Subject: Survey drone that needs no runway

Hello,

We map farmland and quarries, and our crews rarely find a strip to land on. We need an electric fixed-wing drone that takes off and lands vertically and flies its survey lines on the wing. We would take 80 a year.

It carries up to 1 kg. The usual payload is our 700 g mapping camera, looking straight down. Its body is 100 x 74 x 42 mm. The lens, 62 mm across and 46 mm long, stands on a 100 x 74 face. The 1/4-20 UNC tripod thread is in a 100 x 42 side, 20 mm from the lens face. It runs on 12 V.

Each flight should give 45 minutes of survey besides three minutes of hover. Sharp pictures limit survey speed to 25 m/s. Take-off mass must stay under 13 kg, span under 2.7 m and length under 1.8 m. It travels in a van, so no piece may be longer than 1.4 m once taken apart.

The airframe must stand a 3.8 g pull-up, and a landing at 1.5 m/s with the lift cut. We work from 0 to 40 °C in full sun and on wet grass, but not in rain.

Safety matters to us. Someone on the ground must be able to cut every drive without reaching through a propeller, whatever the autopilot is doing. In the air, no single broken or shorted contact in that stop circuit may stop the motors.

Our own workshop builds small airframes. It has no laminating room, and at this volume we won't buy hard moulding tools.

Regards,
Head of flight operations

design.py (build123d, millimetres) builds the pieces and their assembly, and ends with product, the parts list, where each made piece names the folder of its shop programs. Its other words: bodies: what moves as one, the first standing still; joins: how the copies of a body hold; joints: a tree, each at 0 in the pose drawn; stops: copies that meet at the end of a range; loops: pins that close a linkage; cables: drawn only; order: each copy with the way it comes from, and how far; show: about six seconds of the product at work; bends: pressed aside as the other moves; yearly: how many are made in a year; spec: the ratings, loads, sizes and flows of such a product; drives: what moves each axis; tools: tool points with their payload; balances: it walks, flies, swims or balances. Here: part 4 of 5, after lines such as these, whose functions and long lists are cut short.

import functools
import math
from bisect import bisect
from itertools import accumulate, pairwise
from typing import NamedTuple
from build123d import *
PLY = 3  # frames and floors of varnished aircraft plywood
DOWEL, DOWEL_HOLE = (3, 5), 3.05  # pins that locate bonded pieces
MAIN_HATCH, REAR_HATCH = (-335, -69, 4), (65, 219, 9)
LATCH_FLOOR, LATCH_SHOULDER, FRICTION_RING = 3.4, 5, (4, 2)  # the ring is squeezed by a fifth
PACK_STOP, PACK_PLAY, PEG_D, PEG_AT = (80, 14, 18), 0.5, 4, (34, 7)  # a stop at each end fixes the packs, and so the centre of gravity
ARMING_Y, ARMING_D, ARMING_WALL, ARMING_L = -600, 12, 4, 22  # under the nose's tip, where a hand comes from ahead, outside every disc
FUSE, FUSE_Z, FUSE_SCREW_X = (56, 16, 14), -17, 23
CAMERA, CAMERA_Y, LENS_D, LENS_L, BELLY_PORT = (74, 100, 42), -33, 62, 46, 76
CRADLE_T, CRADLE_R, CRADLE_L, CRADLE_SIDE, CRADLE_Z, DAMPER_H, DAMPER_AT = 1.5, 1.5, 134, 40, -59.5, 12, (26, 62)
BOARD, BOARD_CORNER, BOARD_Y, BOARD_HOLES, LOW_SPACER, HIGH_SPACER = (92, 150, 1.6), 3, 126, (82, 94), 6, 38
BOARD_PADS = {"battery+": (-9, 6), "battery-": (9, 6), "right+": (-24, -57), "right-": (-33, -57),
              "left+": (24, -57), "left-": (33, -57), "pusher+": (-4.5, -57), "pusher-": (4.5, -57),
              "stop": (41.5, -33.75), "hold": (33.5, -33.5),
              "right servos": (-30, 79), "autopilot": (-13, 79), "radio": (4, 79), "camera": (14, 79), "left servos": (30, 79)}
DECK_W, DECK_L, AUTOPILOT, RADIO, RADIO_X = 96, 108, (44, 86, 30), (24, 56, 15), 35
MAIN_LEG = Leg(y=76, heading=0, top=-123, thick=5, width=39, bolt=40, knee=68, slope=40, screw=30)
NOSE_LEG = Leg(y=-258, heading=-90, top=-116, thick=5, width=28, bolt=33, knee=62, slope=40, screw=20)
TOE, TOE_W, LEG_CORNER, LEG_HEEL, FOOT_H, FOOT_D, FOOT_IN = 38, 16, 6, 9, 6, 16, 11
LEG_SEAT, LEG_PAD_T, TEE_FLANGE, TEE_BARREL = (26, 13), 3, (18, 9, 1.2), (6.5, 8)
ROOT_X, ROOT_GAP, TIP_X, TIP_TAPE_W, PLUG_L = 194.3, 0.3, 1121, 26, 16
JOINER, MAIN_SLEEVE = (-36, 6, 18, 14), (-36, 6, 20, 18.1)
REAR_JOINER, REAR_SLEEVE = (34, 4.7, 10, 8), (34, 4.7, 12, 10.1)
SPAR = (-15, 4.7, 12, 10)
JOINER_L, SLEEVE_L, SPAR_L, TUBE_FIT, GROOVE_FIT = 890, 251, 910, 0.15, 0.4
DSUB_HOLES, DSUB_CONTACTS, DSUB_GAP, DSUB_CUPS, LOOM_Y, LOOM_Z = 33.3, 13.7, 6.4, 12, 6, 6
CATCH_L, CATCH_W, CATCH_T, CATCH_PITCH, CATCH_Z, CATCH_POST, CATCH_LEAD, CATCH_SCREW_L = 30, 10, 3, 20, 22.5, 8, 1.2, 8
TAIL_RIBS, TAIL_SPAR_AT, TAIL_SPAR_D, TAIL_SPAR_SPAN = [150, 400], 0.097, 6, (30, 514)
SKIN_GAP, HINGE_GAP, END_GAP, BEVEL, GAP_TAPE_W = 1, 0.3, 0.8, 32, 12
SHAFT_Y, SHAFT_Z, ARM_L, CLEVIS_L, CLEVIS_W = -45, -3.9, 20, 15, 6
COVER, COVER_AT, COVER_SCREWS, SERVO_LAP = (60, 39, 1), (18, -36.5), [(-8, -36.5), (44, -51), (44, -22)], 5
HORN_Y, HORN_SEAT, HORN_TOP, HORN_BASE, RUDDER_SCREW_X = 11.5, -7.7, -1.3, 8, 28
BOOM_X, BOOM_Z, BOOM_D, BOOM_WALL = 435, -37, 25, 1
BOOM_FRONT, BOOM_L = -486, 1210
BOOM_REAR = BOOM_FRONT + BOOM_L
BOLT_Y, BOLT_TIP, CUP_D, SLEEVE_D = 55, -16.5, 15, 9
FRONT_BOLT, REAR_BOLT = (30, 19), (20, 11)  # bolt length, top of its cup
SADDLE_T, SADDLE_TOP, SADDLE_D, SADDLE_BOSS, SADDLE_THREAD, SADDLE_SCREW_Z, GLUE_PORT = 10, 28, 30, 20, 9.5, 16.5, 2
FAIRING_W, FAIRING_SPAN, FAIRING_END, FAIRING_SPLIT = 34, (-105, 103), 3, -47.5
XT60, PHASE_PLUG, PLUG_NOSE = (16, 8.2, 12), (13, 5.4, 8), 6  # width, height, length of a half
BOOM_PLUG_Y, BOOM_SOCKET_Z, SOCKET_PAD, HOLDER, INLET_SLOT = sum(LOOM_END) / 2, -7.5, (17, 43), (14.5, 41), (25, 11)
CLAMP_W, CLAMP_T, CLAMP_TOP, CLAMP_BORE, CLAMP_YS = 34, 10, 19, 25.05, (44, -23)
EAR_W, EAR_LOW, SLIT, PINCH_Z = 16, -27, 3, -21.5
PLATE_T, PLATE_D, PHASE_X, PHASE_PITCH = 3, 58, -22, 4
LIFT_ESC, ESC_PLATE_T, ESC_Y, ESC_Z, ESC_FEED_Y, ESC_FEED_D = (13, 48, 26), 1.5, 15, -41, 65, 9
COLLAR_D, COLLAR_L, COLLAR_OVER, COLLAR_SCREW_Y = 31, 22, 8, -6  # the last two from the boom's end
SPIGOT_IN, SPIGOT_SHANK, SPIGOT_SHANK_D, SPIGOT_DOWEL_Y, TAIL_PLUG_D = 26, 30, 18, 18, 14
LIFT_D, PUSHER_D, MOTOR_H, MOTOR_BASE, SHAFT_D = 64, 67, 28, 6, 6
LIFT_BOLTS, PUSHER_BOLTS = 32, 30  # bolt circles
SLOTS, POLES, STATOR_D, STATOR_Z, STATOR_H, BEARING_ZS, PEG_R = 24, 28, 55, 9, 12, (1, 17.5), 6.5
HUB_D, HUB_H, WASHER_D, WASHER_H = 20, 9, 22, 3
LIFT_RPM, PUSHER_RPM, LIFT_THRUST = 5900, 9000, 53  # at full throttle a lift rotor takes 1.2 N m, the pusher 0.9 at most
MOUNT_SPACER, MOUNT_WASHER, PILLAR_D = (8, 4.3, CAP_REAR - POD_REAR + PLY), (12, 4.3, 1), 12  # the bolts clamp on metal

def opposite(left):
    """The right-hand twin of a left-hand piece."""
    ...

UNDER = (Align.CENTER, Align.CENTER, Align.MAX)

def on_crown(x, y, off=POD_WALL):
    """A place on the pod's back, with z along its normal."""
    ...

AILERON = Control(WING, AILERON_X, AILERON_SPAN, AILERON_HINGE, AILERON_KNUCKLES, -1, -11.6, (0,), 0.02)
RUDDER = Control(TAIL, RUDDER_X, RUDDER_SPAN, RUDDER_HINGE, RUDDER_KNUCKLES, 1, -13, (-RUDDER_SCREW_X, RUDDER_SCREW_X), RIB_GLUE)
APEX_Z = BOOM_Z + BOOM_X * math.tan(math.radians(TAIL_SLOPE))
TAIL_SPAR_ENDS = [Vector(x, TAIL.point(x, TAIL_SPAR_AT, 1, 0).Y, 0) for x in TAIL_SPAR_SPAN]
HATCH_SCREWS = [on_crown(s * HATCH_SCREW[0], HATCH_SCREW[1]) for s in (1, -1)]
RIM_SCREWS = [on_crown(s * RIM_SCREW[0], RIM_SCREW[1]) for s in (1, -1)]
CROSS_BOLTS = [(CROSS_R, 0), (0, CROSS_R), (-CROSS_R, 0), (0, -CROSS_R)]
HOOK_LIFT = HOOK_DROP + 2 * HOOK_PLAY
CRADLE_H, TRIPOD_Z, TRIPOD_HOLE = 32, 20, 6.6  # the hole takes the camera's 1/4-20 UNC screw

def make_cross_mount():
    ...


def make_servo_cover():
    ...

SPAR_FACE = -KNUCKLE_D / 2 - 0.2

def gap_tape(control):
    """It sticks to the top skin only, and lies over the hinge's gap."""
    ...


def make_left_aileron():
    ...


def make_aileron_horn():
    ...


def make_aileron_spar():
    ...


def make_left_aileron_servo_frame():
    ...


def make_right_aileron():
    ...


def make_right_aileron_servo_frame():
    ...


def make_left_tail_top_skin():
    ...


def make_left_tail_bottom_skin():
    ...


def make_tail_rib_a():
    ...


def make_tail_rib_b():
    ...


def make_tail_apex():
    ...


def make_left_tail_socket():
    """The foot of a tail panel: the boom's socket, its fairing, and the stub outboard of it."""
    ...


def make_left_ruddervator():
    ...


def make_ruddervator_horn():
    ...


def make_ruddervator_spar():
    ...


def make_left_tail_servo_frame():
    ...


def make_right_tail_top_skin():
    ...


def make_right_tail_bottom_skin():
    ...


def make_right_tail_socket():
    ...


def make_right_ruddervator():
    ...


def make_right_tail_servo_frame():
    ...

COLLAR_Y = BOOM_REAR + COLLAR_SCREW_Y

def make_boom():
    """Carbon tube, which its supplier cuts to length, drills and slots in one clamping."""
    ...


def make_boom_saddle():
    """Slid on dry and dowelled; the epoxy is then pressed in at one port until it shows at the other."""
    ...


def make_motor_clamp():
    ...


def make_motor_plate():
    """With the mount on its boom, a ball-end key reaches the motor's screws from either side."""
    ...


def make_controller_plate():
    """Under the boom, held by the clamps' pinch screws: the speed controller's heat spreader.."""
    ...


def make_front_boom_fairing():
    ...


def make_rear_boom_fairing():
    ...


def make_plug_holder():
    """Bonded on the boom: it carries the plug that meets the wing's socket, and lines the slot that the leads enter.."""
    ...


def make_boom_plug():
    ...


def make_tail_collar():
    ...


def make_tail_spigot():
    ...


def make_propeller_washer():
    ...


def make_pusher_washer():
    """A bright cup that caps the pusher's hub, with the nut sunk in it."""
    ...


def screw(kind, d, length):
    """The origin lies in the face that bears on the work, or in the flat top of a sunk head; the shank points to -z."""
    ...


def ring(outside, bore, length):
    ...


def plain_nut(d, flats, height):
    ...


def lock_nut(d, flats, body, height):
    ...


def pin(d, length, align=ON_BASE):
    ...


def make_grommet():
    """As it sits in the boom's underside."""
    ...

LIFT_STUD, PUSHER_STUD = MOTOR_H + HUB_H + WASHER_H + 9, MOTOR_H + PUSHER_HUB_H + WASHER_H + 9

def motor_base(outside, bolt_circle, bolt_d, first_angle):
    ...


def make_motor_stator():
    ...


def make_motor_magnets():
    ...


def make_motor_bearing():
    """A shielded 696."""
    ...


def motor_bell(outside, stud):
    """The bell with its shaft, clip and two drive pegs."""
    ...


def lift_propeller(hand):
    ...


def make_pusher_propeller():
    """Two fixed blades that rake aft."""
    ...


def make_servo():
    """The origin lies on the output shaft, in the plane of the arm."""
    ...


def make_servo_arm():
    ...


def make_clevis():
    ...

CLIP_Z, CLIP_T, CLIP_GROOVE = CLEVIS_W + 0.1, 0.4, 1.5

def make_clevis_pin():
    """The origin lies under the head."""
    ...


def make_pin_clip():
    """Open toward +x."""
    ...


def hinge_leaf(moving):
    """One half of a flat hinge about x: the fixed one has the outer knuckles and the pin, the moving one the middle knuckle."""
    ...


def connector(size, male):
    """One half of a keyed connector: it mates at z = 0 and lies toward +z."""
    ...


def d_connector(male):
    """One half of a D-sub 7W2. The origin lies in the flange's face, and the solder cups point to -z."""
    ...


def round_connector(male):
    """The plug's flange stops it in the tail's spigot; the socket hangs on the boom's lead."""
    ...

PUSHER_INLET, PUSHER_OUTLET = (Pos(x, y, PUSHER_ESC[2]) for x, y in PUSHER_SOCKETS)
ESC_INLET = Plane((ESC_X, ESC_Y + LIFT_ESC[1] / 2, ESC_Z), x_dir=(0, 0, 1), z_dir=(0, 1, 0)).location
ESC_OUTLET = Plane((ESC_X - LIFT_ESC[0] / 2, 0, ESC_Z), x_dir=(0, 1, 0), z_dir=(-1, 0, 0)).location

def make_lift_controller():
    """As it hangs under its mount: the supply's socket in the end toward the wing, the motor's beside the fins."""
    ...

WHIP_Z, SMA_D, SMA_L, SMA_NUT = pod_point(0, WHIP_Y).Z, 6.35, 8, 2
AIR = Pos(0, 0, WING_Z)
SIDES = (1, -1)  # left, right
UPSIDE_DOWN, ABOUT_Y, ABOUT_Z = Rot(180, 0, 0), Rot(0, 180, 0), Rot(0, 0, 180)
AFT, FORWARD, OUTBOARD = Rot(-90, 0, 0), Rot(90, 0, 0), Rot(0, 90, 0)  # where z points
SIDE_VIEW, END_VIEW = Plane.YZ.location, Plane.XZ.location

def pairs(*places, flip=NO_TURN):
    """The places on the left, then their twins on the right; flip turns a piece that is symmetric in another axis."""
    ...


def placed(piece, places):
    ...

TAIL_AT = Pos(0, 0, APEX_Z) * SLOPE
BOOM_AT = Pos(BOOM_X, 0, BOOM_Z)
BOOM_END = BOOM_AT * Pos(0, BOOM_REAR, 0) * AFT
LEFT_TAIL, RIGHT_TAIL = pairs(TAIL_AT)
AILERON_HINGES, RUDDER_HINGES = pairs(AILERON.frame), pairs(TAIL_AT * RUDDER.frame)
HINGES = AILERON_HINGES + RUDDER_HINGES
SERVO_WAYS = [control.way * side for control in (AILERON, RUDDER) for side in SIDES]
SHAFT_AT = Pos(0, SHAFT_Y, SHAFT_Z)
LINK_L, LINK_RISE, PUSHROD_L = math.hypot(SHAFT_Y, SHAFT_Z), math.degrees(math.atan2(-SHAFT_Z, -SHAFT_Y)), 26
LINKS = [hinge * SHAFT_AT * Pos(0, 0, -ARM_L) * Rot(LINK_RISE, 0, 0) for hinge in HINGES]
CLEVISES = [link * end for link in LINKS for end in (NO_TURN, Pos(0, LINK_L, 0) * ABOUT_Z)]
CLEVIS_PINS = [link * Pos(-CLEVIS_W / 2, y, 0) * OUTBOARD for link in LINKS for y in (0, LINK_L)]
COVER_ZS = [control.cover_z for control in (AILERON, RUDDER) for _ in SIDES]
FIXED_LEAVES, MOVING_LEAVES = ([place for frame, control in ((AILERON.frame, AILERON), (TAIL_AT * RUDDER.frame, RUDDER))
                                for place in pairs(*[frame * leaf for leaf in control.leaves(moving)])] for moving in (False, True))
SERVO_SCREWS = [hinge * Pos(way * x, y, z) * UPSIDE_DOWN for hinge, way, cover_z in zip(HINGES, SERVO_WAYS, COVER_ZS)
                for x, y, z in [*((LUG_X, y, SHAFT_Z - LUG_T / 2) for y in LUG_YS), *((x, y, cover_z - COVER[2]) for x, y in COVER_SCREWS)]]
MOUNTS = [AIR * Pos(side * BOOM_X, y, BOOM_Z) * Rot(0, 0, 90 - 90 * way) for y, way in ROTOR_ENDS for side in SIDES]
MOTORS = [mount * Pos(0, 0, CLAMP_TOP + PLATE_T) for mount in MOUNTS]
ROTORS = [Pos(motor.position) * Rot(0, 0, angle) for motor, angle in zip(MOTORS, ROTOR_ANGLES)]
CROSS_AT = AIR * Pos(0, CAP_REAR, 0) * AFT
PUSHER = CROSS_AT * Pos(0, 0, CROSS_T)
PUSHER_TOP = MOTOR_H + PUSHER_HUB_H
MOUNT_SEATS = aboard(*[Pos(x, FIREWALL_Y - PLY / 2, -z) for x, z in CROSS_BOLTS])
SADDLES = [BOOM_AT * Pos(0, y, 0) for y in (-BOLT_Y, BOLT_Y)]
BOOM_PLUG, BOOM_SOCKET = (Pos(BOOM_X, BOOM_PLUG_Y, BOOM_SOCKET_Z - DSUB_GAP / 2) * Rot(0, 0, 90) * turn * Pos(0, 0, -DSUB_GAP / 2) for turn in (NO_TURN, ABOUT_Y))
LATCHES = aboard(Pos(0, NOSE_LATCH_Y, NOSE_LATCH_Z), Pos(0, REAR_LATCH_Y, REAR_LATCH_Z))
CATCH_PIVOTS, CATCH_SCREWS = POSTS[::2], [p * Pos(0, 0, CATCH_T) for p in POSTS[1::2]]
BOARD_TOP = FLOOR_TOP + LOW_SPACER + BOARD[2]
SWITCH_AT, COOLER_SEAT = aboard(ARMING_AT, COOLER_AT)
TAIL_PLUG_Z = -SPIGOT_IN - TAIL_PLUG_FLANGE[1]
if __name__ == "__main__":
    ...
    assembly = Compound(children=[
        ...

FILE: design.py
        # tail
        LEFT_TAIL * make_left_tail_top_skin(),  # Left tail top skin-1
        LEFT_TAIL * make_left_tail_bottom_skin(),  # Left tail bottom skin-1
        RIGHT_TAIL * make_right_tail_top_skin(),  # Right tail top skin-1
        RIGHT_TAIL * make_right_tail_bottom_skin(),  # Right tail bottom skin-1
        LEFT_TAIL * make_left_tail_socket(),  # Left tail socket-1
        RIGHT_TAIL * make_right_tail_socket(),  # Right tail socket-1
        AIR * Pos(0, 0, APEX_Z) * make_tail_apex(),  # Tail apex-1
        *placed(make_tail_rib_a(), pairs(TAIL_AT, flip=ABOUT_Y)),  # Tail rib A
        *placed(make_tail_rib_b(), pairs(TAIL_AT, flip=ABOUT_Y)),  # Tail rib B
        *placed(ring(TAIL_SPAR_D, TAIL_SPAR_D - 2, math.dist(*TAIL_SPAR_ENDS)), pairs(TAIL_AT * Plane(TAIL_SPAR_ENDS[0], z_dir=TAIL_SPAR_ENDS[1] - TAIL_SPAR_ENDS[0]).location)),  # Tail spar
        *placed(make_tail_spigot(), pairs(BOOM_END)),  # Tail spigot
        *placed(round_connector(True), pairs(BOOM_END * Pos(0, 0, TAIL_PLUG_Z))),  # Tail plug
        # control surfaces
        HINGES[0] * make_left_aileron(),  # Left aileron-1
        HINGES[1] * make_right_aileron(),  # Right aileron-1
        HINGES[2] * make_left_ruddervator(),  # Left ruddervator-1
        HINGES[3] * make_right_ruddervator(),  # Right ruddervator-1
        *placed(hinge_leaf(False), FIXED_LEAVES),  # Fixed hinge leaf
        *placed(hinge_leaf(True), MOVING_LEAVES),  # Moving hinge leaf
        HINGES[0] * gap_tape(AILERON),  # Left aileron tape-1
        HINGES[1] * opposite(gap_tape(AILERON)),  # Right aileron tape-1
        HINGES[2] * gap_tape(RUDDER),  # Left ruddervator tape-1
        HINGES[3] * opposite(gap_tape(RUDDER)),  # Right ruddervator tape-1
        *placed(make_aileron_spar(), pairs(AILERON.frame * Pos(0, SPAR_FACE - PLY / 2, 0) * END_VIEW, flip=ABOUT_Y)),  # Aileron spar
        *placed(make_ruddervator_spar(), pairs(TAIL_AT * RUDDER.frame * Pos(0, SPAR_FACE - PLY / 2, 0) * END_VIEW, flip=ABOUT_Y)),  # Ruddervator spar
        *placed(make_aileron_horn(), AILERON_HINGES),  # Aileron horn
        *placed(make_ruddervator_horn(), RUDDER_HINGES),  # Ruddervator horn
        *placed(screw("tapping", 2.9, 13), [h * Pos(x, HORN_Y, HORN_TOP) for h, c in zip(HINGES, (AILERON, AILERON, RUDDER, RUDDER)) for x in c.screw_xs]),  # Horn screw
        HINGES[0] * make_left_aileron_servo_frame(),  # Left aileron servo frame-1
        HINGES[1] * make_right_aileron_servo_frame(),  # Right aileron servo frame-1
        HINGES[2] * make_left_tail_servo_frame(),  # Left tail servo frame-1
        HINGES[3] * make_right_tail_servo_frame(),  # Right tail servo frame-1
        *placed(make_servo(), [h * SHAFT_AT * Rot(0, 90 - 90 * way, 0) for h, way in zip(HINGES, SERVO_WAYS)]),  # Servo
        *placed(make_servo_arm(), [h * SHAFT_AT * Rot(0, 0, 90 - 90 * way) for h, way in zip(HINGES, SERVO_WAYS)]),  # Servo arm
        *placed(make_servo_cover(), [h * Pos(0, 0, z - COVER[2] / 2) * Rot(0, 90 - 90 * way, 0) for h, way, z in zip(HINGES, SERVO_WAYS, COVER_ZS)]),  # Servo cover
        *placed(screw("tapping", 2.2, 6.5), SERVO_SCREWS),  # Servo screw
        *placed(pin(2, PUSHROD_L, UNDER), [link * Pos(0, (LINK_L + PUSHROD_L) / 2, 0) * AFT for link in LINKS]),  # Pushrod
        *placed(make_clevis(), CLEVISES),  # Clevis
        *placed(plain_nut(2, 4, 1.6), [p * Pos(0, CLEVIS_L, 0) * AFT for p in CLEVISES]),  # Jam nut
        *placed(make_clevis_pin(), CLEVIS_PINS),  # Clevis pin
        *placed(make_pin_clip(), [p * Pos(0, 0, CLIP_Z) * ABOUT_Z for p in CLEVIS_PINS]),  # Pin clip
        # booms
        *placed(make_boom(), pairs(BOOM_AT)),  # Boom
        *placed(make_front_boom_fairing(), pairs(BOOM_AT)),  # Front boom fairing
        *placed(make_rear_boom_fairing(), pairs(BOOM_AT)),  # Rear boom fairing
        *placed(screw("button", 3, 12), pairs(*[p * Pos(s * FAIRING_W / 2, 0, SADDLE_SCREW_Z) * Rot(0, s * 90, 0) for p in SADDLES for s in SIDES])),  # Fairing screw
        *placed(make_boom_saddle(), pairs(*[p * FORWARD for p in SADDLES])),  # Boom saddle
        *placed(pin(*DOWEL), pairs(*[p * Pos(0, 0, -SADDLE_D / 2) for p in SADDLES], BOOM_AT * Pos(0, BOOM_REAR + SPIGOT_DOWEL_Y, -BOOM_D / 2))),  # Dowel
        *placed(make_plug_holder(), pairs(BOOM_AT * Pos(0, BOOM_PLUG_Y, 0))),  # Plug holder
        *placed(d_connector(True), pairs(BOOM_PLUG)),  # Boom connector plug
        *placed(d_connector(False), pairs(BOOM_SOCKET)),  # Boom connector socket
        *placed(screw("tapping", 2.2, 6.5), pairs(*[p * Pos(s * DSUB_HOLES / 2, 0, 0) for p in (BOOM_PLUG, BOOM_SOCKET) for s in SIDES])),  # Boom connector screw
        *placed(screw("cap", 5, FRONT_BOLT[0]), pairs(Pos(BOOM_X, -BOLT_Y, BOLT_TIP + FRONT_BOLT[0]))),  # Front boom bolt
        *placed(screw("cap", 5, REAR_BOLT[0]), pairs(Pos(BOOM_X, BOLT_Y, BOLT_TIP + REAR_BOLT[0]))),  # Rear boom bolt
        *placed(make_boom_plug(), pairs(BOOM_AT * Pos(0, BOOM_FRONT, 0) * FORWARD)),  # Boom plug
        *placed(make_tail_collar(), pairs(BOOM_END)),  # Tail collar
        *placed(pin(3, 3, UNDER), pairs(BOOM_AT * Pos(0, COLLAR_Y, COLLAR_D / 2))),  # Collar set screw
        *placed(screw("button", 3, 8), pairs(*[BOOM_AT * Pos(s * COLLAR_D / 2, COLLAR_Y, 0) * Rot(0, s * 90, 0) for s in SIDES])),  # Collar screw
        *placed(round_connector(False), pairs(BOOM_END * Pos(0, 0, TAIL_PLUG_Z) * ABOUT_Y)),  # Tail plug socket
        # lift drives: front left, front right, rear left, rear right
        *placed(make_motor_clamp(), [m * Pos(0, y, 0) * FORWARD for m in MOUNTS for y in CLAMP_YS]),  # Motor clamp
        *placed(screw("cap", 3, 16), [m * Pos(EAR_W / 2 + ESC_PLATE_T, y, PINCH_Z) * OUTBOARD for m in MOUNTS for y in CLAMP_YS]),  # Pinch screw
        *placed(make_motor_plate(), [m * Pos(0, 0, CLAMP_TOP) for m in MOUNTS]),  # Motor plate
        *placed(screw("button", 3, 12), [m * Pos(0, CLAMP_YS[0], 0) for m in MOTORS]),  # Locating screw
        *placed(screw("sunk", 3, 8), [m * Pos(0, CLAMP_YS[1], 0) for m in MOTORS]),  # Plate screw
        *placed(make_grommet(), [m * Pos(0, ESC_FEED_Y, 0) for m in MOUNTS]),  # Grommet
        *placed(make_controller_plate(), [m * Pos((EAR_W + ESC_PLATE_T) / 2, 0, 0) * SIDE_VIEW for m in MOUNTS]),  # Controller plate
        *placed(make_lift_controller(), MOUNTS),  # Lift controller
        *placed(connector(XT60, True), [m * ESC_INLET for m in MOUNTS] + [COOLER_SEAT * PUSHER_INLET]),  # Controller plug
        *placed(connector(PHASE_PLUG, True), [m * ESC_OUTLET for m in MOUNTS] + [COOLER_SEAT * PUSHER_OUTLET]),  # Motor plug
        *placed(motor_base(PLATE_D, LIFT_BOLTS, 3, 45), MOTORS),  # Lift motor base
        *placed(make_motor_stator(), MOTORS),  # Lift motor stator
        *placed(make_motor_bearing(), [m * Pos(0, 0, z) for m in MOTORS for z in BEARING_ZS]),  # Lift motor bearing
        *placed(motor_bell(LIFT_D, LIFT_STUD), ROTORS),  # Lift motor bell

        *placed(make_motor_magnets(), ROTORS),  # Lift motor magnets
        *placed(screw("cap", 3, 8), [m * Rot(0, 0, a) * Pos(LIFT_BOLTS / 2, 0, -PLATE_T) * UPSIDE_DOWN for m in MOTORS for a in range(45, 360, 90)]),  # Lift motor screw
        *placed(lift_propeller(-1), [ROTORS[k] * Pos(0, 0, MOTOR_H) for k in (0, 3)]),  # Clockwise propeller
        *placed(lift_propeller(1), [ROTORS[k] * Pos(0, 0, MOTOR_H) for k in (1, 2)]),  # Anticlockwise propeller
        *placed(make_propeller_washer(), [r * Pos(0, 0, MOTOR_H + HUB_H) for r in ROTORS]),  # Propeller washer
        *placed(lock_nut(6, 10, 5.2, 7), [r * Pos(0, 0, MOTOR_H + HUB_H + WASHER_H) for r in ROTORS]),  # Propeller nut
        # pusher
        CROSS_AT * make_cross_mount(),  # Cross mount-1
        *placed(screw("button", 4, 35), [PUSHER * Pos(x, y, 0) for x, y in CROSS_BOLTS]),  # Mount screw
        *placed(ring(*MOUNT_SPACER), [p * AFT for p in MOUNT_SEATS]),  # Mount spacer
        *placed(ring(*MOUNT_WASHER), [p * FORWARD for p in MOUNT_SEATS]),  # Mount washer
        *placed(lock_nut(4, 7, 3.2, 5), [p * FORWARD * Pos(0, 0, MOUNT_WASHER[2]) for p in MOUNT_SEATS]),  # Mount nut
        *placed(screw("sunk", 4, 10), [CROSS_AT * Rot(0, 0, a) * Pos(PUSHER_BOLTS / 2, 0, 0) * UPSIDE_DOWN for a in range(0, 360, 90)]),  # Pusher motor screw
        PUSHER * motor_base(PUSHER_D - 3, PUSHER_BOLTS, 4, 0),  # Pusher motor base-1
        PUSHER * make_motor_stator(),  # Pusher motor stator-1
        *placed(make_motor_bearing(), [PUSHER * Pos(0, 0, z) for z in BEARING_ZS]),  # Pusher motor bearing
        PUSHER * motor_bell(PUSHER_D, PUSHER_STUD),  # Pusher motor bell-1
        PUSHER * make_motor_magnets(),  # Pusher motor magnets-1
        PUSHER * Pos(0, 0, MOTOR_H) * make_pusher_propeller(),  # Pusher propeller-1
        PUSHER * Pos(0, 0, PUSHER_TOP) * make_pusher_washer(),  # Pusher washer-1
        PUSHER * Pos(0, 0, PUSHER_TOP + WASHER_H) * lock_nut(6, 10, 5.2, 7),  # Pusher nut-1
    ])


# ================================================================ the product
WHITE, BLACK, BRIGHT, BLUE = "#eceef2 plastic", "#1c1c1e plastic", "aluminium", "#1488f0 plastic"
CARBON, DARK_METAL, PALE = "#202124 plastic", "#222326 paint", "#e4e5e8 paint"


def made(material, finish, *names):
    return {name: {"folder": name.lower().replace(" ", "_"), "material": material, "finish": finish} for name in names}


def handed(*names):
    return [f"{side} {name}" for name in names for side in ("Left", "Right")]


def unit(name, finish, material, grams, **more):
    return {"bought": name, "finish": finish, "material": material, "grams": grams, **more}


def tube_stock(tube, length, more=""):
    grams = math.pi / 4 * (tube[2] ** 2 - tube[3] ** 2) * length * 1.55e-3
    return unit(f"carbon fibre tube {tube[2]:g} x {tube[3]:g} x {length:.0f}{more}", CARBON, "carbon fibre", round(grams))


def thread(male, d, pitch, start, end):
    return {"male": male, "d": d, "pitch": pitch, "from": list(start), "to": list(end)}


def base_threads(circle, d, pitch, first):
    spots = [(circle / 2 * math.cos(math.radians(a)), circle / 2 * math.sin(math.radians(a))) for a in range(first, 360, 90)]
    return [thread(False, d, pitch, (x, y, 0), (x, y, MOTOR_BASE)) for x, y in spots]


def motor_parts(kind, name, finish, base, stud):
    return {f"{kind} motor base": unit(name, DARK_METAL, "aluminium", 34, threads=base),
            f"{kind} motor stator": unit(name, "copper", "steel", 104),
            f"{kind} motor bearing": unit(name, "steel", "steel", 4),
            f"{kind} motor bell": unit(name, finish, "aluminium", 34, threads=[thread(True, SHAFT_D, 1, (0, 0, stud), (0, 0, stud - 13))]),
            f"{kind} motor magnets": unit(name, "steel", "steel", 45)}


LIFT_MOTOR, PUSHER_MOTOR = "brushless outrunner motor 5512, 170 rpm/V, 44 V 1000 W", "brushless outrunner motor 5512, 240 rpm/V, 44 V 1000 W"
SERVO_NAME, HINGE_NAME = "digital wing servo 10 mm, 7.4 V 2 A peak, steel gears 300:1, 0.75 N m, plug-in lead", "flat nylon hinge 16 x 26 with a steel pin"
TORSION_LAY, YELLOW = ", roll-wrapped at 45 degrees", "#e8b21c plastic"
BLACK_STEEL = {"finish": "blackened steel"}

PIECES = {
    **made("ASA", WHITE, "Pod top skin", "Pod belly skin", "Servo cover", *handed("wing top skin", "wing bottom skin", "tail top skin", "tail bottom skin")),
    **made("PA12", WHITE, "Nose", "Nose cone", "Tail cap", "Main hatch", "Rear hatch", "Main hatch rim", "Rear hatch rim", "Main hardpoint", "Nose hardpoint",
           "Cooler frame", "Tail apex", "Tail rib A", "Tail rib B", "Aileron horn", "Ruddervator horn", "Front boom fairing", "Rear boom fairing", "Plug holder",
           "Boom plug", "Camera door", "Door lug", "Battery stop",
           *handed("front seam strip", "rear seam strip", "pod root rib", "wing root rib", "boom rib", "winglet",
                   "tail socket", "aileron", "ruddervator", "aileron servo frame", "tail servo frame")),
    **made("PA12", BLACK, "Nose latch", "Hatch latch", "Hatch tongue"),
    **made("foam", "#d8d4c4 plastic", *handed("inner core", "outer core")),
    **made("plywood", "plywood", "Nose frame", "Mid frame", "Rear frame", "Firewall", "Keel", "Battery tray", "Power floor", "Nose shelf",
           "Shelf gusset", "Avionics deck", "Aileron spar", "Ruddervator spar"),
    **made("aluminium 6061-T6", BRIGHT, "Front bolt sleeve", "Rear bolt sleeve", "Boom saddle", "Tail collar", "Tail spigot", "Motor clamp", "Motor plate", "Pusher washer"),
    **made("aluminium 6061-T6", "black anodised", "Root catch", "Cross mount", "Propeller washer"),
    **made("aluminium 7075-T6", "#1b1b1d anodised", "Main leg", "Nose leg", "Tail leg"),
    **made("rubber EPDM", "black rubber", "Leg pad"),
    **made("aluminium 5052-H32", BRIGHT, "Camera cradle", "Controller plate", "Cooler plate"),
    **made("FR4", "green", "Power board"),
    # Machine screws have a locking patch on their thread, which these names can't say
    **{name: {"bought": size} for name, size in {
        "Friction ring": "ORING {}x{}".format(*FRICTION_RING), "Insert M3": "INSERT M3x6", "Main leg screw": f"ISO7380 M5x{MAIN_LEG.screw}", "Leg screw": f"ISO7380 M5x{NOSE_LEG.screw}",
        "Door screw": "ISO7380 M3x10", "Fuse screw": "ISO7380 M3x8", "Foot": f"FOOT {FOOT_D}x{FOOT_H}", "Cradle screw": "ISO7380 M3x6",
        "Damper screw": "ISO4762 M3x8", "Board screw": "ISO7380 M3x16", "Deck screw": "ISO7380 M3x10", "Servo screw": "TAPPING 2.2x6.5",
        "Pushrod": f"ROD M2x{PUSHROD_L}", "Jam nut": "ISO4032 M2", "Pin clip": f"DIN6799 {CLIP_GROOVE}",
        "Collar set screw": "ISO4026 M3x3", "Pinch screw": "ISO4762 M3x16",
        "Plate screw": "ISO10642 M3x8", "Lift motor screw": "ISO4762 M3x8", "Mount nut": "ISO10511 M4",
        "Cooler screw": "TAPPING 2.9x9.5", "Loom screw": "TAPPING 2.2x9.5", "Boom connector screw": "TAPPING 2.2x6.5",
        "Fairing screw": "ISO7380 M3x12", "Dowel": "ISO2338 {}x{}".format(*DOWEL),
        "Pusher motor screw": "ISO10642 M4x10", "Pusher nut": "ISO7040 M6"}.items()},
    **{name: {"bought": size, **BLACK_STEEL} for name, size in {
        "Catch screw": f"ISO7380 M3x{CATCH_SCREW_L}", "Horn screw": "TAPPING 2.9x13",
        "Collar screw": "ISO7380 M3x8", "Locating screw": "ISO7380 M3x12", "Propeller nut": "ISO7040 M6", "Mount screw": "ISO7380 M4x35"}.items()},
    **{name: {"bought": size, "finish": "stainless steel"} for name, size in {
        "Hatch screw": "ISO7380 M3x8", "Front boom bolt": f"ISO4762 M5x{FRONT_BOLT[0]}", "Rear boom bolt": f"ISO4762 M5x{REAR_BOLT[0]}"}.items()},
    "Tee nut": unit("slab-base tee nut M5, base {} x {}".format(*TEE_FLANGE), "steel", "stainless steel", 2.1,
                    threads=[thread(False, 5, 0.8, (0, 0, -TEE_BARREL[1]), (0, 0, TEE_FLANGE[2]))]),
    "Mount spacer": unit("plain spacer {} x {} x {}".format(*MOUNT_SPACER), BRIGHT, "aluminium", 2),
    "Mount washer": unit("large washer ISO 7093 M4", "steel", "steel", 0.8),
    "Arming switch": unit(f"latching stop push button for a {ARMING_D} mm panel hole, 60 V 1 A, sealed, one break and one make contact in gold", "#c0281e plastic", "PA6", 7,
                          threads=[thread(True, ARMING_D, 0.75, (0, 0, 0), (0, 0, 12))]),
    "Stop plug": unit("latching wire-to-wire plug, 2 x 2 gold contacts at 3 mm", BLACK, "PA6", 1.2),
    "Stop socket": unit("latching wire-to-wire socket, 2 x 2 gold contacts at 3 mm", BLACK, "PA6", 1.2),
    "Switch nut": unit(f"panel nut M{ARMING_D} x 0.75", "steel", "brass", 1.2, threads=[thread(False, ARMING_D, 0.75, (0, 0, 0), (0, 0, 2.5))]),
    **{name: unit(f"shoulder screw 4 x 5, M3 with locking patch, {look}", finish, "stainless steel", 1.5, threads=[thread(True, 3, 0.5, (0, 0, 0), (0, 0, -4))])
       for name, look, finish in (("Latch screw", "bright", "stainless steel"), ("Catch pivot", "black", "blackened steel"))},
    "Camera screw": unit("camera screw 1/4-20 UNC x 1/4", "steel", "stainless steel", 3, threads=[thread(True, 6.35, 1.27, (0, 0, 0), (0, 0, -6.5))]),
    "Board spacer": unit(f"hexagon spacer M3 x {LOW_SPACER}, tapped through", BRIGHT, "aluminium", 0.3, threads=[thread(False, 3, 0.5, (0, 0, 0), (0, 0, LOW_SPACER))]),
    "Deck spacer": unit(f"hexagon spacer M3 x {HIGH_SPACER}, female", BRIGHT, "aluminium", 2.5,
                        threads=[thread(False, 3, 0.5, (0, 0, 0), (0, 0, 10)), thread(False, 3, 0.5, (0, 0, HIGH_SPACER), (0, 0, HIGH_SPACER - 10))]),
    "Damper": unit(f"rubber bobbin mount 10 x {DAMPER_H}, M3 female", "black rubber", "rubber", 3,
                   threads=[thread(False, 3, 0.5, (0, 0, 0), (0, 0, 5.5)), thread(False, 3, 0.5, (0, 0, DAMPER_H), (0, 0, DAMPER_H - 5.5))]),
    "Clevis": unit("clevis M2 with 2 mm pin holes", "steel", "steel", 1.2, threads=[thread(False, 2, 0.4, (0, CLEVIS_L, 0), (0, 7.5, 0))]),
    "Clevis pin": unit("clevis pin 2 x 7.5 with head and groove", "steel", "stainless steel", 0.2),
    "Grommet": unit(f"rubber grommet for a {ESC_FEED_D} mm hole in 1 mm sheet", "black rubber", "rubber", 0.3),
    "Main fuse": unit("MIDI fuse 80 A 58 V in a covered holder", BLACK, "PA6", 22,
                      threads=[thread(False, 3, 0.5, (x, 0, 0), (x, 0, 7)) for x in (-FUSE_SCREW_X, FUSE_SCREW_X)]),
    "Boom": tube_stock((0, 0, BOOM_D, BOOM_D - 2 * BOOM_WALL), BOOM_L, ", roll-wrapped, supplied cut, drilled and slotted"),
    "Main joiner": tube_stock(JOINER, JOINER_L), "Rear joiner": tube_stock(REAR_JOINER, JOINER_L),
    "Centre sleeve": tube_stock(MAIN_SLEEVE, 2 * ROOT_X), "Rear centre sleeve": tube_stock(REAR_SLEEVE, 2 * ROOT_X),
    "Wing sleeve": tube_stock(MAIN_SLEEVE, SLEEVE_L, TORSION_LAY), "Rear wing sleeve": tube_stock(REAR_SLEEVE, SLEEVE_L, TORSION_LAY),
    "Wing spar": tube_stock(SPAR, SPAR_L), "Tail spar": tube_stock((0, 0, TAIL_SPAR_D, TAIL_SPAR_D - 2), math.dist(*TAIL_SPAR_ENDS)),
    "Fixed hinge leaf": unit(HINGE_NAME, WHITE, "PA6", 0.3), "Moving hinge leaf": unit(HINGE_NAME, WHITE, "PA6", 0.2),
    **{name: unit(f"polyester gap sealing tape {GAP_TAPE_W} mm, adhesive on one half, as {name.lower()}", WHITE, "PET", 1, flexible=True)
       for name in handed("aileron tape", "ruddervator tape")},
    **{name: unit(f"self-adhesive vinyl sealing tape, as {name.lower()}", BLUE, "PVC", 1, flexible=True) for name in ("Hatch tape", "Nose tape", *handed("latch tape", "winglet tape"))},
    "Battery": unit("lithium battery pack 6S 22.2 V 16 Ah, with protection, thermistor and a carrying loop", "#33363b plastic", "PVC", 1600),
    "Battery strap": unit("hook-and-loop battery strap 20 x 400", BLACK, "fabric", 8, flexible=True),
    "Battery socket": unit("XT90 panel connector, male, 90 A", YELLOW, "PA6", 8),
    "Battery plug": unit("XT90-S anti-spark connector, female, 90 A", YELLOW, "PA6", 9),
    "Loom plug": unit("D-sub 7W2 plug, 2 x 40 A and 5 x 5 A contacts", "steel", "steel", 11),
    "Loom socket": unit("D-sub 7W2 socket, 2 x 40 A and 5 x 5 A contacts, with floating bushes", "steel", "steel", 12),
    "Boom connector plug": unit("D-sub 7W2 plug, 2 x 40 A and 5 x 5 A contacts", "steel", "steel", 11),
    "Boom connector socket": unit("D-sub 7W2 socket, 2 x 40 A and 5 x 5 A contacts with side entry, with floating bushes", "steel", "steel", 12),
    "Controller plug": unit("XT60I cable connector, female, 60 A with a signal contact", YELLOW, "PA6", 4),
    "Motor plug": unit("MR30 cable connector, 3 x 30 A", YELLOW, "PA6", 1.5),
    "Tail plug": unit("round keyed connector plug with flange, 4 contacts", BLACK, "PA6", 4),
    "Tail plug socket": unit("round keyed cable socket, 4 contacts", BLACK, "PA6", 4),
    "Camera": unit("mapping camera 61 MP with 35 mm lens and HDMI output, 12 V 8 W", "#26272a plastic", "aluminium", 700,
                   threads=[thread(False, 6.35, 1.27, (CAMERA[0] / 2, 0, TRIPOD_Z), (CAMERA[0] / 2 - 7, 0, TRIPOD_Z))]),
    "Autopilot": unit("autopilot with inertial sensors and barometer, 5 V 3 W, on adhesive foam", "#2b2d31 plastic", "aluminium", 75),
    "Data radio": unit("telemetry and command radio 900 MHz, 12 V 4 W", DARK_METAL, "aluminium", 32),
    "Video radio": unit("payload data radio 1.4 GHz with HDMI encoder, 12 V 5 W", DARK_METAL, "aluminium", 36),
    "GNSS receiver": unit("RTK GNSS receiver with compass, 5 V 1 W", BLACK, "ABS", 48),
    "Airspeed sensor": unit("differential pressure airspeed sensor, 5 V 0.1 W", BLACK, "ABS", 8),
    "Pitot probe": unit("pitot-static probe", "steel", "stainless steel", 3),
    "Aerial jack": unit("SMA bulkhead jack, right angle", "brass", "brass", 5, threads=[thread(True, SMA_D, 0.706, (0, 0, 0), (0, 0, SMA_L))]),
    "Aerial nut": unit("SMA panel nut 1/4-36", "brass", "brass", 0.5, threads=[thread(False, SMA_D, 0.706, (0, 0, 0), (0, 0, SMA_NUT))]),
    "Whip aerial": unit("whip antenna 900 MHz, SMA", BLACK, "TPE", 14, threads=[thread(False, SMA_D, 0.706, (0, 0, 0), (0, 0, 7))]),
    "Strip aerial": unit("self-adhesive blade antenna 1.4 GHz", "#9a9ca3 plastic", "ABS", 8),
    "Lift controller": unit("brushless speed controller 12S 40 A, with XT60I and MR30 sockets", "#2b2d31 plastic", "aluminium", 32),
    "Pusher controller": unit("brushless speed controller 12S 60 A, with XT60I and MR30 sockets", "#2b2d31 plastic", "aluminium", 55),
    "Servo": unit(SERVO_NAME, "#2b2d31 plastic", "aluminium", 20), "Servo arm": unit(SERVO_NAME, BRIGHT, "aluminium", 3),
    **motor_parts("Lift", LIFT_MOTOR, PALE, base_threads(LIFT_BOLTS, 3, 0.5, 45), LIFT_STUD),
    **motor_parts("Pusher", PUSHER_MOTOR, DARK_METAL, base_threads(PUSHER_BOLTS, 4, 0.7, 0), PUSHER_STUD),
    "Clockwise propeller": unit("carbon propeller 19.5 x 7.5, clockwise", "#2e2f32 plastic", "carbon fibre", 42),
    "Anticlockwise propeller": unit("carbon propeller 19.5 x 7.5, anticlockwise", "#2e2f32 plastic", "carbon fibre", 42),
    "Pusher propeller": unit("carbon pusher propeller 14.5 x 8.5", CARBON, "carbon fibre", 52),
}
PIECES["Boom saddle"]["threads"] = [thread(False, 5, 0.8, (0, SADDLE_TOP, 0), (0, SADDLE_TOP - SADDLE_THREAD, 0)),
                                    *[thread(False, 3, 0.5, (x, SADDLE_SCREW_Z, 0), (x / 4, SADDLE_SCREW_Z, 0)) for x in (-SADDLE_BOSS / 2, SADDLE_BOSS / 2)]]


def nos(name, *numbers):
    return [f"{name}-{n}" for n in numbers]


def run(name, index, count):
    """The copies of a piece that belong to the index-th of several like groups, `count` to each."""
    return nos(name, *range(index * count + 1, (index + 1) * count + 1))


def xyz(v):
    return [round(c, 4) for c in v]


def way(place, *local):
    """A direction of a place, in the product's frame."""
    return xyz((place * Pos(*local)).position - place.position)


def hinge(name, on, moves, place, axis, **more):
    return {"name": name, "type": "hinge", "on": on, "moves": moves, "at": xyz(place.position), "axis": way(place, *axis), **more}


def glued(first, *others):
    return [[first, other, "glue"] for other in others]


def put(copies, source=None, travel=40, **more):
    return {"put": [copies] if isinstance(copies, str) else copies, **({"from": list(source), "travel": travel} if source else {}), **more}


def group(name, *steps):
    return {"group": name, "steps": list(steps)}


UP, DOWN, FORE, BACK, LEFT, RIGHT = (0, 0, 1), (0, 0, -1), (0, -1, 0), (0, 1, 0), (1, 0, 0), (-1, 0, 0)
ROTOR_NAMES = ["front left rotor", "front right rotor", "rear left rotor", "rear right rotor"]
PROPELLERS = ["Clockwise propeller-1", "Anticlockwise propeller-1", "Anticlockwise propeller-2", "Clockwise propeller-2"]
SURFACES = handed("aileron", "ruddervator")
HORNS = nos("Aileron horn", 1, 2) + nos("Ruddervator horn", 1, 2)
HORN_SCREWS = [nos("Horn screw", *numbers) for numbers in ((1,), (2,), (3, 4), (5, 6))]
THROWS = [(-28, 25), (-28, 25), (-25, 25), (-25, 25)]  # trailing edge up is positive

BODIES = {"frame": [], "nose latch": ["Nose latch-1"], "hatch latch": ["Hatch latch-1"],
          "pusher": ["Pusher motor bell-1", "Pusher motor magnets-1", "Pusher propeller-1", "Pusher washer-1", "Pusher nut-1"]}
JOINTS = [hinge("pusher", "frame", "pusher", PUSHER, UP),
          hinge("nose latch", "frame", "nose latch", LATCHES[0], UP, holds_by=["Friction ring-1", "Nose latch-1"]),
          hinge("hatch latch", "frame", "hatch latch", LATCHES[1], UP, holds_by=["Friction ring-2", "Hatch latch-1"])]
DRIVES = [{"joint": "pusher", "by": ["Pusher motor stator-1", "Pusher motor bell-1"], "rated": 0.6, "peak": 1.0, "speed": PUSHER_RPM * 6}]
LOOPS, JOINS, STOPS = [], [], []

# Half a turn of its screw frees a root catch; it can then swing nearly all round, until its back meets that screw
CATCH_SWING = 360 - round(math.degrees(math.asin((CATCH_W + 3) / 2 / CATCH_PITCH)))
for k, side in enumerate(("left", "right")):
    catch, clamp, pair = f"{side} catch", f"{side} catch screw", [f"Root catch-{k + 1}", f"Catch screw-{k + 1}"]
    BODIES[catch], BODIES[clamp] = pair[:1], pair[1:]
    JOINTS += [hinge(clamp, "frame", clamp, CATCH_SCREWS[k], UP, type="screw", pitch=0.5, range=[0, 720 * (CATCH_SCREW_L - CATCH_T)], comes_out=True),
               hinge(catch, "frame", catch, CATCH_PIVOTS[k], (0, 0, SIDES[k]), range=[0, CATCH_SWING], after={clamp: 180}, holds_by=pair[::-1])]
    STOPS += [{"joint": catch, "at": end, "between": pair} for end in (0, CATCH_SWING)]

for k, name in enumerate(ROTOR_NAMES):
    n = k + 1
    BODIES[name] = [f"Lift motor bell-{n}", f"Lift motor magnets-{n}", PROPELLERS[k], f"Propeller washer-{n}", f"Propeller nut-{n}"]
    JOINTS.append(hinge(name, "frame", name, ROTORS[k], UP))
    DRIVES.append({"joint": name, "by": [f"Lift motor stator-{n}", f"Lift motor bell-{n}"], "rated": 0.7, "peak": 1.3, "speed": LIFT_RPM * 6})
    JOINS += glued(f"Lift controller-{n}", f"Controller plate-{n}") + [[clamp, f"Boom-{k % 2 + 1}", "clamp"] for clamp in run("Motor clamp", k, 2)]
    JOINS.append([f"Grommet-{n}", f"Boom-{k % 2 + 1}", "snap"])
    JOINS += [[f"{plug}-{n}", f"Lift controller-{n}", "press"] for plug in ("Controller plug", "Motor plug")]

for k, surface in enumerate(SURFACES):
    n, name = k + 1, surface.lower()
    BODIES[name] = [f"{surface}-1", HORNS[k], *HORN_SCREWS[k], *run("Moving hinge leaf", k, 3)]
    BODIES[f"{name} arm"] = [f"Servo arm-{n}"]
    BODIES[f"{name} rod"] = [f"Pushrod-{n}", *run("Jam nut", k, 2), *run("Clevis", k, 2), *run("Clevis pin", k, 2), *run("Pin clip", k, 2)]
    JOINTS += [hinge(name, "frame", name, HINGES[k], LEFT, range=list(THROWS[k])),
               hinge(f"{name} servo", "frame", f"{name} arm", HINGES[k] * SHAFT_AT, LEFT),
               hinge(f"{name} clevis", f"{name} arm", f"{name} rod", LINKS[k], LEFT)]
    LOOPS.append({"between": [f"{name} rod", name], "at": xyz((LINKS[k] * Pos(0, LINK_L, 0)).position), "axis": way(LINKS[k], *LEFT)})
    DRIVES.append({"joint": name, "by": [f"Servo-{n}", f"Servo arm-{n}"], "rated": 0.6, "peak": 0.75, "speed": 400})
    JOINS += glued(f"{surface.split()[0]} {'wing' if k < 2 else 'tail'} top skin-1", f"{surface} tape-1", *run("Fixed hinge leaf", k, 3))
    JOINS += glued(f"{surface}-1", *run("Moving hinge leaf", k, 3))

FRAMES = ["Nose frame-1", "Mid frame-1", "Rear frame-1", "Firewall-1"]
PUSHER_PLUGS = ["Controller plug-5", "Motor plug-5"]
POD_RIBS, SEAM_STRIPS = handed("pod root rib-1"), handed("front seam strip-1", "rear seam strip-1")
JOINS += [
    *glued("Pod belly skin-1", "Pod top skin-1", *SEAM_STRIPS, *FRAMES, *POD_RIBS, "Main hardpoint-1", "Nose hardpoint-1", "Cooler frame-1"),
    *glued("Pod top skin-1", *SEAM_STRIPS, *FRAMES, *POD_RIBS, "Main hatch rim-1", "Rear hatch rim-1", "Hatch tape-1", "Left latch tape-1", "Right latch tape-1"),
    *glued("Keel-1", *FRAMES, "Centre sleeve-1", "Rear centre sleeve-1"), *glued("Keel-2", *FRAMES, "Centre sleeve-1", "Rear centre sleeve-1"),
    *glued("Battery tray-1", *FRAMES[:2], "Nose hardpoint-1", *nos("Battery stop", 1, 2)), *glued("Power floor-1", *FRAMES[2:]), *glued("Nose shelf-1", FRAMES[0], "Stop socket-1"),
    *glued("Shelf gusset-1", FRAMES[0], "Nose shelf-1"),
    *glued("Main hardpoint-1", "Rear frame-1", "Power floor-1"), *glued("Cooler plate-1", "Pusher controller-1"),
    *glued("Mid frame-1", *nos("Battery socket", 1, 2), "Door lug-1", "Nose hardpoint-1"), *glued("Rear frame-1", "Door lug-2"), *glued("Tail cap-1", "Firewall-1", *nos("Mount spacer", 1, 2, 3, 4)),
    *glued("Nose-1", "Nose cone-1", "Nose tape-1"), *glued("Nose cone-1", "Pitot probe-1"),
    *glued("Main hatch-1", "Hatch tongue-1", "Strip aerial-1"), *glued("Rear hatch-1", "Hatch tongue-2"),
    *glued("Nose shelf-1", "GNSS receiver-1", "Airspeed sensor-1"),
    *glued("Avionics deck-1", "Autopilot-1", "Data radio-1", "Video radio-1"), *glued("Rear hatch-1", "Hatch tape-1"),
    *glued("Main leg-1", "Foot-1", "Foot-2"), *glued("Nose leg-1", "Foot-3"), *glued("Tail leg-1", "Foot-4"),
    *glued("Main hardpoint-1", *nos("Tee nut", 1, 2, 5, 6), *nos("Leg pad", 1, 2, 5, 6)), *glued("Nose hardpoint-1", *nos("Tee nut", 3, 4), *nos("Leg pad", 3, 4)),
    *[[strap, pack, "tie"] for strap in nos("Battery strap", 1, 2) for pack in nos("Battery", 1, 2)],
    *[[f"{plug}-{n}", f"{socket}-{n}", "press"] for n in (1, 2) for plug, socket in (("Battery plug", "Battery socket"), ("Tail plug", "Tail plug socket"))],
    ["Stop plug-1", "Stop socket-1", "press"], *[[plug, "Pusher controller-1", "press"] for plug in PUSHER_PLUGS],
    *[[f"Insert M3-{n}", host, "press"] for n, host in enumerate(
        ["Main hatch rim-1", "Rear hatch rim-1", *["Main hatch rim-1"] * 4,
         *[f"{side} {rib} root rib-1" for side in ("Left", "Right") for rib in ("wing", "pod")], *nos("Door lug", 1, 1, 2, 2)], 1)],
]
for k, side in enumerate(("Left", "Right")):
    n = k + 1
    ribs = [f"{side} wing root rib-1", f"{side} boom rib-1"]
    filling = [*ribs, f"{side} inner core-1", f"{side} outer core-1", f"{side} winglet-1", f"Aileron spar-{n}"]
    tail_ribs = [f"Tail rib A-{n}", f"Tail rib B-{n}", f"{side} tail socket-1", "Tail apex-1"]
    JOINS += [
        *glued(f"{side} wing top skin-1", f"{side} wing bottom skin-1", *filling, f"{side} winglet tape-1"),
        *glued(f"{side} wing bottom skin-1", *filling, f"{side} aileron servo frame-1"), *glued(f"{side} outer core-1", f"Aileron spar-{n}"),
        # Outboard of the boom rib the spar is waxed and slides, and so does the tail's beyond the apex: ASA grows with heat, and carbon doesn't
        *[join for rib in ribs for join in glued(rib, f"Wing spar-{n}", f"Wing sleeve-{n}", f"Rear wing sleeve-{n}")],
        *glued(f"{side} boom rib-1", f"Front bolt sleeve-{n}", f"Rear bolt sleeve-{n}"),
        *glued(f"{side} pod root rib-1", "Centre sleeve-1", "Rear centre sleeve-1"),
        *glued(f"{side} tail top skin-1", f"{side} tail bottom skin-1", *tail_ribs, f"Ruddervator spar-{n}"),
        *glued(f"{side} tail bottom skin-1", *tail_ribs, f"Ruddervator spar-{n}", f"{side} tail servo frame-1"), *glued(f"Tail spar-{n}", "Tail apex-1"),
        *glued(f"Tail spigot-{n}", f"{side} tail socket-1", f"Tail plug-{n}"),
        *[[dowel, host, "glue"] for dowel, host in zip(run("Dowel", k, 3), [*run("Boom saddle", k, 2), f"{side} tail socket-1"])],
        *glued(f"Boom-{n}", *run("Boom saddle", k, 2), f"Plug holder-{n}", f"Boom plug-{n}", f"Tail collar-{n}"),
    ]


# ---------------------------------------------------------------- order of assembly
def control_steps(k):
    """Servo, cover, surface with its hinges, gap tape and pushrod of one control."""
    n, surface, place = k + 1, SURFACES[k], HINGES[k]
    below, above, screws = way(place, *DOWN), way(place, *UP), run("Servo screw", k, 5)
    return [put([f"Servo-{n}", f"Servo arm-{n}"], below), put(screws[:2], below), put(f"Servo cover-{n}", below), put(screws[2:], below),
            group(surface, put(f"{surface}-1"), put(HORNS[k], below), put(HORN_SCREWS[k], above),
                  *[put([f"Fixed hinge leaf-{m + 1}", f"Moving hinge leaf-{m + 1}"], way(MOVING_LEAVES[m], *FORE), 20) for m in range(3 * k, 3 * n)]),
            put(f"@{surface}", way(FIXED_LEAVES[3 * k], *BACK), 70), put(f"{surface} tape-1", above, 20),
            group(f"pushrod {n}", put(f"Pushrod-{n}"), *[put(f"{name}-{2 * k + end}", way(LINKS[k], *source), 20)
                                                         for name in ("Jam nut", "Clevis") for end, source in ((1, FORE), (2, BACK))]),
            put(f"@pushrod {n}", below, 30), put(run("Clevis pin", k, 2), way(place, *RIGHT), 12), put(run("Pin clip", k, 2), way(LINKS[k], *DOWN), 6)]


def wing_group(k):
    n, side, out, inward = k + 1, ("Left", "Right")[k], (SIDES[k], 0, 0), (-SIDES[k], 0, 0)
    return group(
        f"{side} wing", put(f"{side} boom rib-1"), put([f"Wing sleeve-{n}", f"Rear wing sleeve-{n}", f"Wing spar-{n}"], inward, 720),
        put(f"{side} wing root rib-1", inward), put(f"Insert M3-{5 + 2 * n}", UP),
        put(f"Loom plug-{n}", inward), put(run("Loom screw", k, 4)[:2], inward),
        put(f"Boom connector socket-{n}", DOWN), put(run("Boom connector screw", k, 4)[2:], DOWN),
        put(f"{side} winglet-1", out), put([f"{side} inner core-1", f"{side} outer core-1"], DOWN),
        put(f"{side} wing top skin-1", UP, 90), put([f"Aileron spar-{n}", f"{side} aileron servo frame-1"], DOWN),
        put(f"{side} wing bottom skin-1", DOWN), put([f"Front bolt sleeve-{n}", f"Rear bolt sleeve-{n}"], UP),
        put(f"{side} winglet tape-1", in_place="wound"), *control_steps(k))


def tail_steps(k):
    n, side, place = k + 1, ("Left", "Right")[k], (LEFT_TAIL, RIGHT_TAIL)[k]
    spar = (TAIL_SPAR_ENDS[1] - TAIL_SPAR_ENDS[0]).normalized()
    out, above, below = way(place, SIDES[k] * spar.X, spar.Y, 0), way(place, *UP), way(place, *DOWN)
    return [put(f"Tail spar-{n}", out), put(f"Tail rib A-{n}", out, 480), put(f"Tail rib B-{n}", out, 260), put(f"{side} tail socket-1", out),
            put(f"{side} tail top skin-1", above), put([f"Ruddervator spar-{n}", f"{side} tail servo frame-1"], below, 25),
            put(f"{side} tail bottom skin-1", below, 22), put(f"Tail spigot-{n}", FORE), put(f"Dowel-{3 * n}", DOWN, 10),
            put(f"Tail plug-{n}", FORE), *control_steps(k + 2)]


def mount_group(k):
    n, side = k + 1, way(MOUNTS[k], *LEFT)
    motor = [f"Lift motor {part}-{n}" for part in ("base", "stator", "bell", "magnets")] + run("Lift motor bearing", k, 2)
    return group(f"lift drive {n}", put(f"Motor plate-{n}"), put(run("Motor clamp", k, 2), DOWN), put(f"Plate screw-{n}", UP),
                 put(motor, UP), put(run("Lift motor screw", k, 4), DOWN), put(f"Controller plate-{n}", side),
                 put(run("Pinch screw", k, 2), side))


def boom_group(k):
    n = k + 1
    screws = run("Fairing screw", k, 4)
    return group(f"boom {n}", put(f"Boom-{n}"), put(f"Boom saddle-{2 * n - 1}", FORE, 450), put(f"Boom saddle-{2 * n}", BACK, 690), put(run("Dowel", k, 3)[:2], DOWN, 10),
                 put(f"Plug holder-{n}", UP), put(f"Boom connector plug-{n}", UP), put(run("Boom connector screw", k, 4)[:2], UP),
                 put(f"Front boom fairing-{n}", FORE, 450), put(f"Rear boom fairing-{n}", BACK, 790),
                 put(screws[::2], (SIDES[k], 0, 0)), put(screws[1::2], (-SIDES[k], 0, 0)),
                 mount_group(k), put(f"@lift drive {n}", FORE, 110), mount_group(k + 2), put(f"@lift drive {n + 2}", BACK, 330),
                 put(nos("Locating screw", n, n + 2), UP), put(nos("Grommet", n, n + 2), DOWN), put(nos("Lift controller", n, n + 2), DOWN),
                 *[put(f"{plug}-{m + 1}", way(MOUNTS[m] * socket, *UP), 12) for m in (k, k + 2) for plug, socket in (("Controller plug", ESC_INLET), ("Motor plug", ESC_OUTLET))],
                 put(f"Boom plug-{n}", FORE), put(f"Tail collar-{n}", BACK), put(f"Collar set screw-{n}", UP))


def hatch_way(hatch):
    """A hatch is tilted about its rear edge, then drawn forward off its tongue."""
    return {"turn": {"at": xyz((AIR * on_crown(0, hatch[1], 0)).position), "axis": list(LEFT), "angle": -8}, "path": [[0, -9, 1.5], [0, 0, 60]]}


ORDER = [
    group("camera", put("Camera door-1"), put(nos("Damper", 1, 2, 3, 4), UP), put(nos("Damper screw", 1, 2, 3, 4), DOWN, 60), put("Camera cradle-1", UP),
          put(nos("Cradle screw", 1, 2, 3, 4), UP), put("Camera-1", UP, 90), put("Camera screw-1", LEFT)),
    group("avionics", put("Power floor-1"), put(nos("Board screw", 1, 2, 3, 4), DOWN), put(nos("Board spacer", 1, 2, 3, 4), UP), put("Power board-1", UP),
          put(nos("Deck spacer", 1, 2, 3, 4), UP), put("Avionics deck-1", UP), put(nos("Deck screw", 1, 2, 3, 4), UP),
          put(["Autopilot-1", "Data radio-1", "Video radio-1"], UP)),
    group("pusher drive", put("Cross mount-1"),
          put([f"Pusher motor {part}-1" for part in ("base", "stator", "bell", "magnets")] + nos("Pusher motor bearing", 1, 2), BACK),
          put(nos("Pusher motor screw", 1, 2, 3, 4), FORE)),
    group("frames", put("Mid frame-1"), put(nos("Battery socket", 1, 2), FORE), put("Main fuse-1", BACK), put(nos("Fuse screw", 1, 2), FORE),
          put("Battery tray-1", FORE), put(nos("Battery stop", 1, 2), UP), put(nos("Keel", 1, 2), FORE, 400), put("Rear frame-1", BACK, 200),
          put(nos("Door lug", 1, 2), DOWN), put(nos("Insert M3", 11, 12, 13, 14), DOWN),
          put("@avionics", BACK, 200), put("Firewall-1", BACK), put("Nose frame-1", FORE),
          put("Nose shelf-1", FORE), put("Shelf gusset-1", FORE, 200), put(["GNSS receiver-1", "Airspeed sensor-1"], UP), put("Stop socket-1", DOWN),
          put(["Centre sleeve-1", "Rear centre sleeve-1"], LEFT, 270), put(POD_RIBS[0], LEFT), put(POD_RIBS[1], RIGHT), put(nos("Insert M3", 8, 10), UP),
          put("Loom socket-1", LEFT), put(nos("Loom screw", 3, 4), LEFT), put("Loom socket-2", RIGHT), put(nos("Loom screw", 7, 8), RIGHT),
          put("Tail cap-1", BACK), put(nos("Mount spacer", 1, 2, 3, 4), BACK), put("@pusher drive", BACK), put(nos("Mount screw", 1, 2, 3, 4), BACK),
          *[put(nos(name, 1, 2, 3, 4), path=[[0, -13, 0], [0, 0, 120]]) for name in ("Mount washer", "Mount nut")]),
    group("top", put("Pod top skin-1"), put(["Main hatch rim-1", "Rear hatch rim-1"], DOWN, 70), put(nos("Insert M3", 1, 2), UP),
          *[put(f"Insert M3-{n}", way(p, *DOWN), 15) for n, p in enumerate(HATCH_SCREWS + RIM_SCREWS, 3)],
          *[put(f"Hatch screw-{n}", way(p, *UP)) for n, p in enumerate(RIM_SCREWS, 3)], put("Aerial jack-1", DOWN), put("Aerial nut-1", UP)),
    put("Pod belly skin-1"), put(["Main hardpoint-1", "Nose hardpoint-1", "Cooler frame-1"], UP, 120), put(run("Tee nut", 0, 6), UP, 60),
    put("@frames", UP, 140), put(SEAM_STRIPS, UP, 80), put("@top", UP, 80),
    # The pusher's leads come out of the belly on their slack, and are plugged into the controller there
    group("cooler", put("Cooler plate-1"), put("Pusher controller-1", way(COOLER_SEAT, *UP)), put(PUSHER_PLUGS, way(COOLER_SEAT, *UP), 12)),
    put("@cooler", way(COOLER_SEAT, *DOWN), 60), put(nos("Cooler screw", 1, 2, 3, 4), way(COOLER_SEAT, *DOWN)),
    put(run("Leg pad", 0, 6), DOWN), put(["Nose leg-1", "Tail leg-1"], DOWN), put(nos("Leg screw", 1, 2, 3, 4), DOWN),
    put("Main leg-1", DOWN), put(nos("Main leg screw", 1, 2), DOWN), put(nos("Foot", 1, 2, 3, 4), DOWN),
    put("@camera", DOWN, 110), put(nos("Door screw", 1, 2, 3, 4), DOWN),
    group("nose", put("Nose cone-1"), put("Arming switch-1", way(SWITCH_AT, *DOWN)), put("Switch nut-1", way(SWITCH_AT, *UP), 22),
          put("Pitot probe-1", UP), put("Nose-1", BACK), put("Nose tape-1", in_place="wound")),
    # The button's lead reaches its socket with the nose held ahead of the shelf, and folds as the nose goes on
    put("Stop plug-1", FORE, 12), put("@nose", path=[[0, 0, HOOK_LIFT], [0, -200, 0]]),
    *[put(pack, path=[[0, 0, PACK_STOP[2] + 2], [0, 34, 0], [0, 0, 140]]) for pack in nos("Battery", 1, 2)],
    put(nos("Battery strap", 1, 2), in_place="threaded"), put(nos("Battery plug", 1, 2), path=[[0, -10, 0], [0, 0, 60]]),
    group("main hatch", put("Main hatch-1"), put("Hatch tongue-1", DOWN), put("Strip aerial-1", UP)), put("@main hatch", **hatch_way(MAIN_HATCH)),
    *[put(f"Hatch screw-{n}", way(p, *UP)) for n, p in enumerate(HATCH_SCREWS, 1)],
    group("rear hatch", put("Rear hatch-1"), put("Hatch tongue-2", DOWN)), put("@rear hatch", **hatch_way(REAR_HATCH)),
    put(["Hatch tape-1", "Left latch tape-1", "Right latch tape-1"], UP, 60),
    put(["Nose latch-1", "Hatch latch-1"], UP), put(nos("Friction ring", 1, 2), UP), put(nos("Latch screw", 1, 2), UP), put("Whip aerial-1", UP),

    put(["Main joiner-1", "Rear joiner-1"], LEFT, 700), put(nos("Catch screw", 1, 2), UP),
    wing_group(0), put("@Left wing", LEFT, 320), wing_group(1), put("@Right wing", RIGHT, 320),
    *[put(f"Root catch-{k + 1}", UP, turn={"at": xyz(CATCH_PIVOTS[k].position), "axis": [0, 0, side], "angle": 45}) for k, side in enumerate(SIDES)],
    put(nos("Friction ring", 3, 4), UP), put(nos("Catch pivot", 1, 2), UP),
    boom_group(0), put("@boom 1", DOWN, 100), boom_group(1), put("@boom 2", DOWN, 100),
    put(nos("Front boom bolt", 1, 2) + nos("Rear boom bolt", 1, 2), UP),
    # The booms' sockets come out on their slack, and are pushed onto the tail's plugs by hand before the spigots go in
    group("tail", put("Tail apex-1"), *tail_steps(0), *tail_steps(1), put(nos("Tail plug socket", 1, 2), FORE, 12)), put("@tail", BACK, 80),
    put(nos("Collar screw", 1, 4), LEFT), put(nos("Collar screw", 2, 3), RIGHT),
    put(PROPELLERS, UP), put(nos("Propeller washer", 1, 2, 3, 4), UP), put(nos("Propeller nut", 1, 2, 3, 4), UP),
    put("Pusher propeller-1", BACK), put("Pusher washer-1", BACK), put("Pusher nut-1", BACK),
]


# ---------------------------------------------------------------- cables
def lead(d, finish, *corners, place=AIR):
    """A cable along straight runs, bent round each corner at more than three diameters."""
    points = [(place * Pos(*corner)).position for corner in corners]
    ways = [(b - a).normalized() for a, b in pairwise(points)]
    marks = [(points[0], ways[0])]
    for corner, (a, b) in zip(points[1:], pairwise(ways)):
        back = 3.15 * d * math.tan(math.radians(a.get_angle(b)) / 2)
        marks += [(corner - a * back, a), (corner + b * back, b)]
    marks.append((points[-1], ways[-1]))
    kept = [m for m, following in pairwise(marks) if (m[0] - following[0]).length > 0.3] + marks[-1:]
    return {"d": d, "finish": finish, "through": [["frame", xyz(p), xyz(w)] for p, w in kept]}


def pad(name, z=BOARD_TOP):
    x, y = BOARD_PADS[name]
    return x, BOARD_Y + y, z


RED, DARK, SIGNAL = "#c0281e rubber", "black rubber", "#d9772b plastic"
MAIN_D, BRANCH_D, LIFT_WIRE_D, PHASE_D = 5, 3.4, 2.4, 2.6  # 10, 12 and 14 AWG, and the motors' leads
SIGNAL_D, CORE_D, HOSE_D = 2.4, 1.2, 2.5  # a signal lead is several cores in one sheath
POLES_AT = ((-1, "+", RED), (1, "-", DARK))
CORES = ((-1, DARK), (0, RED), (1, SIGNAL))  # a servo's ground, 7.4 V and signal
LOW_RUN, HIGH_RUN = -10, 14  # heights of the runs under and over the joiner sleeves
PILOT_FRONT, PILOT_REAR, RADIO_FRONT, RADIO_REAR = (BOARD_Y + s * size[1] / 2 for size in (AUTOPILOT, RADIO) for s in (-1, 1))
XT60_PINS, BOOM_LANE = 3.4, 4.5
SOCKET_CUP_Z, PLUG_CUP_Z = BOOM_SOCKET_Z + DSUB_CUPS - 2.2, BOOM_PLUG.position.Z - DSUB_CUPS - BOOM_Z  # the second over the boom's axis
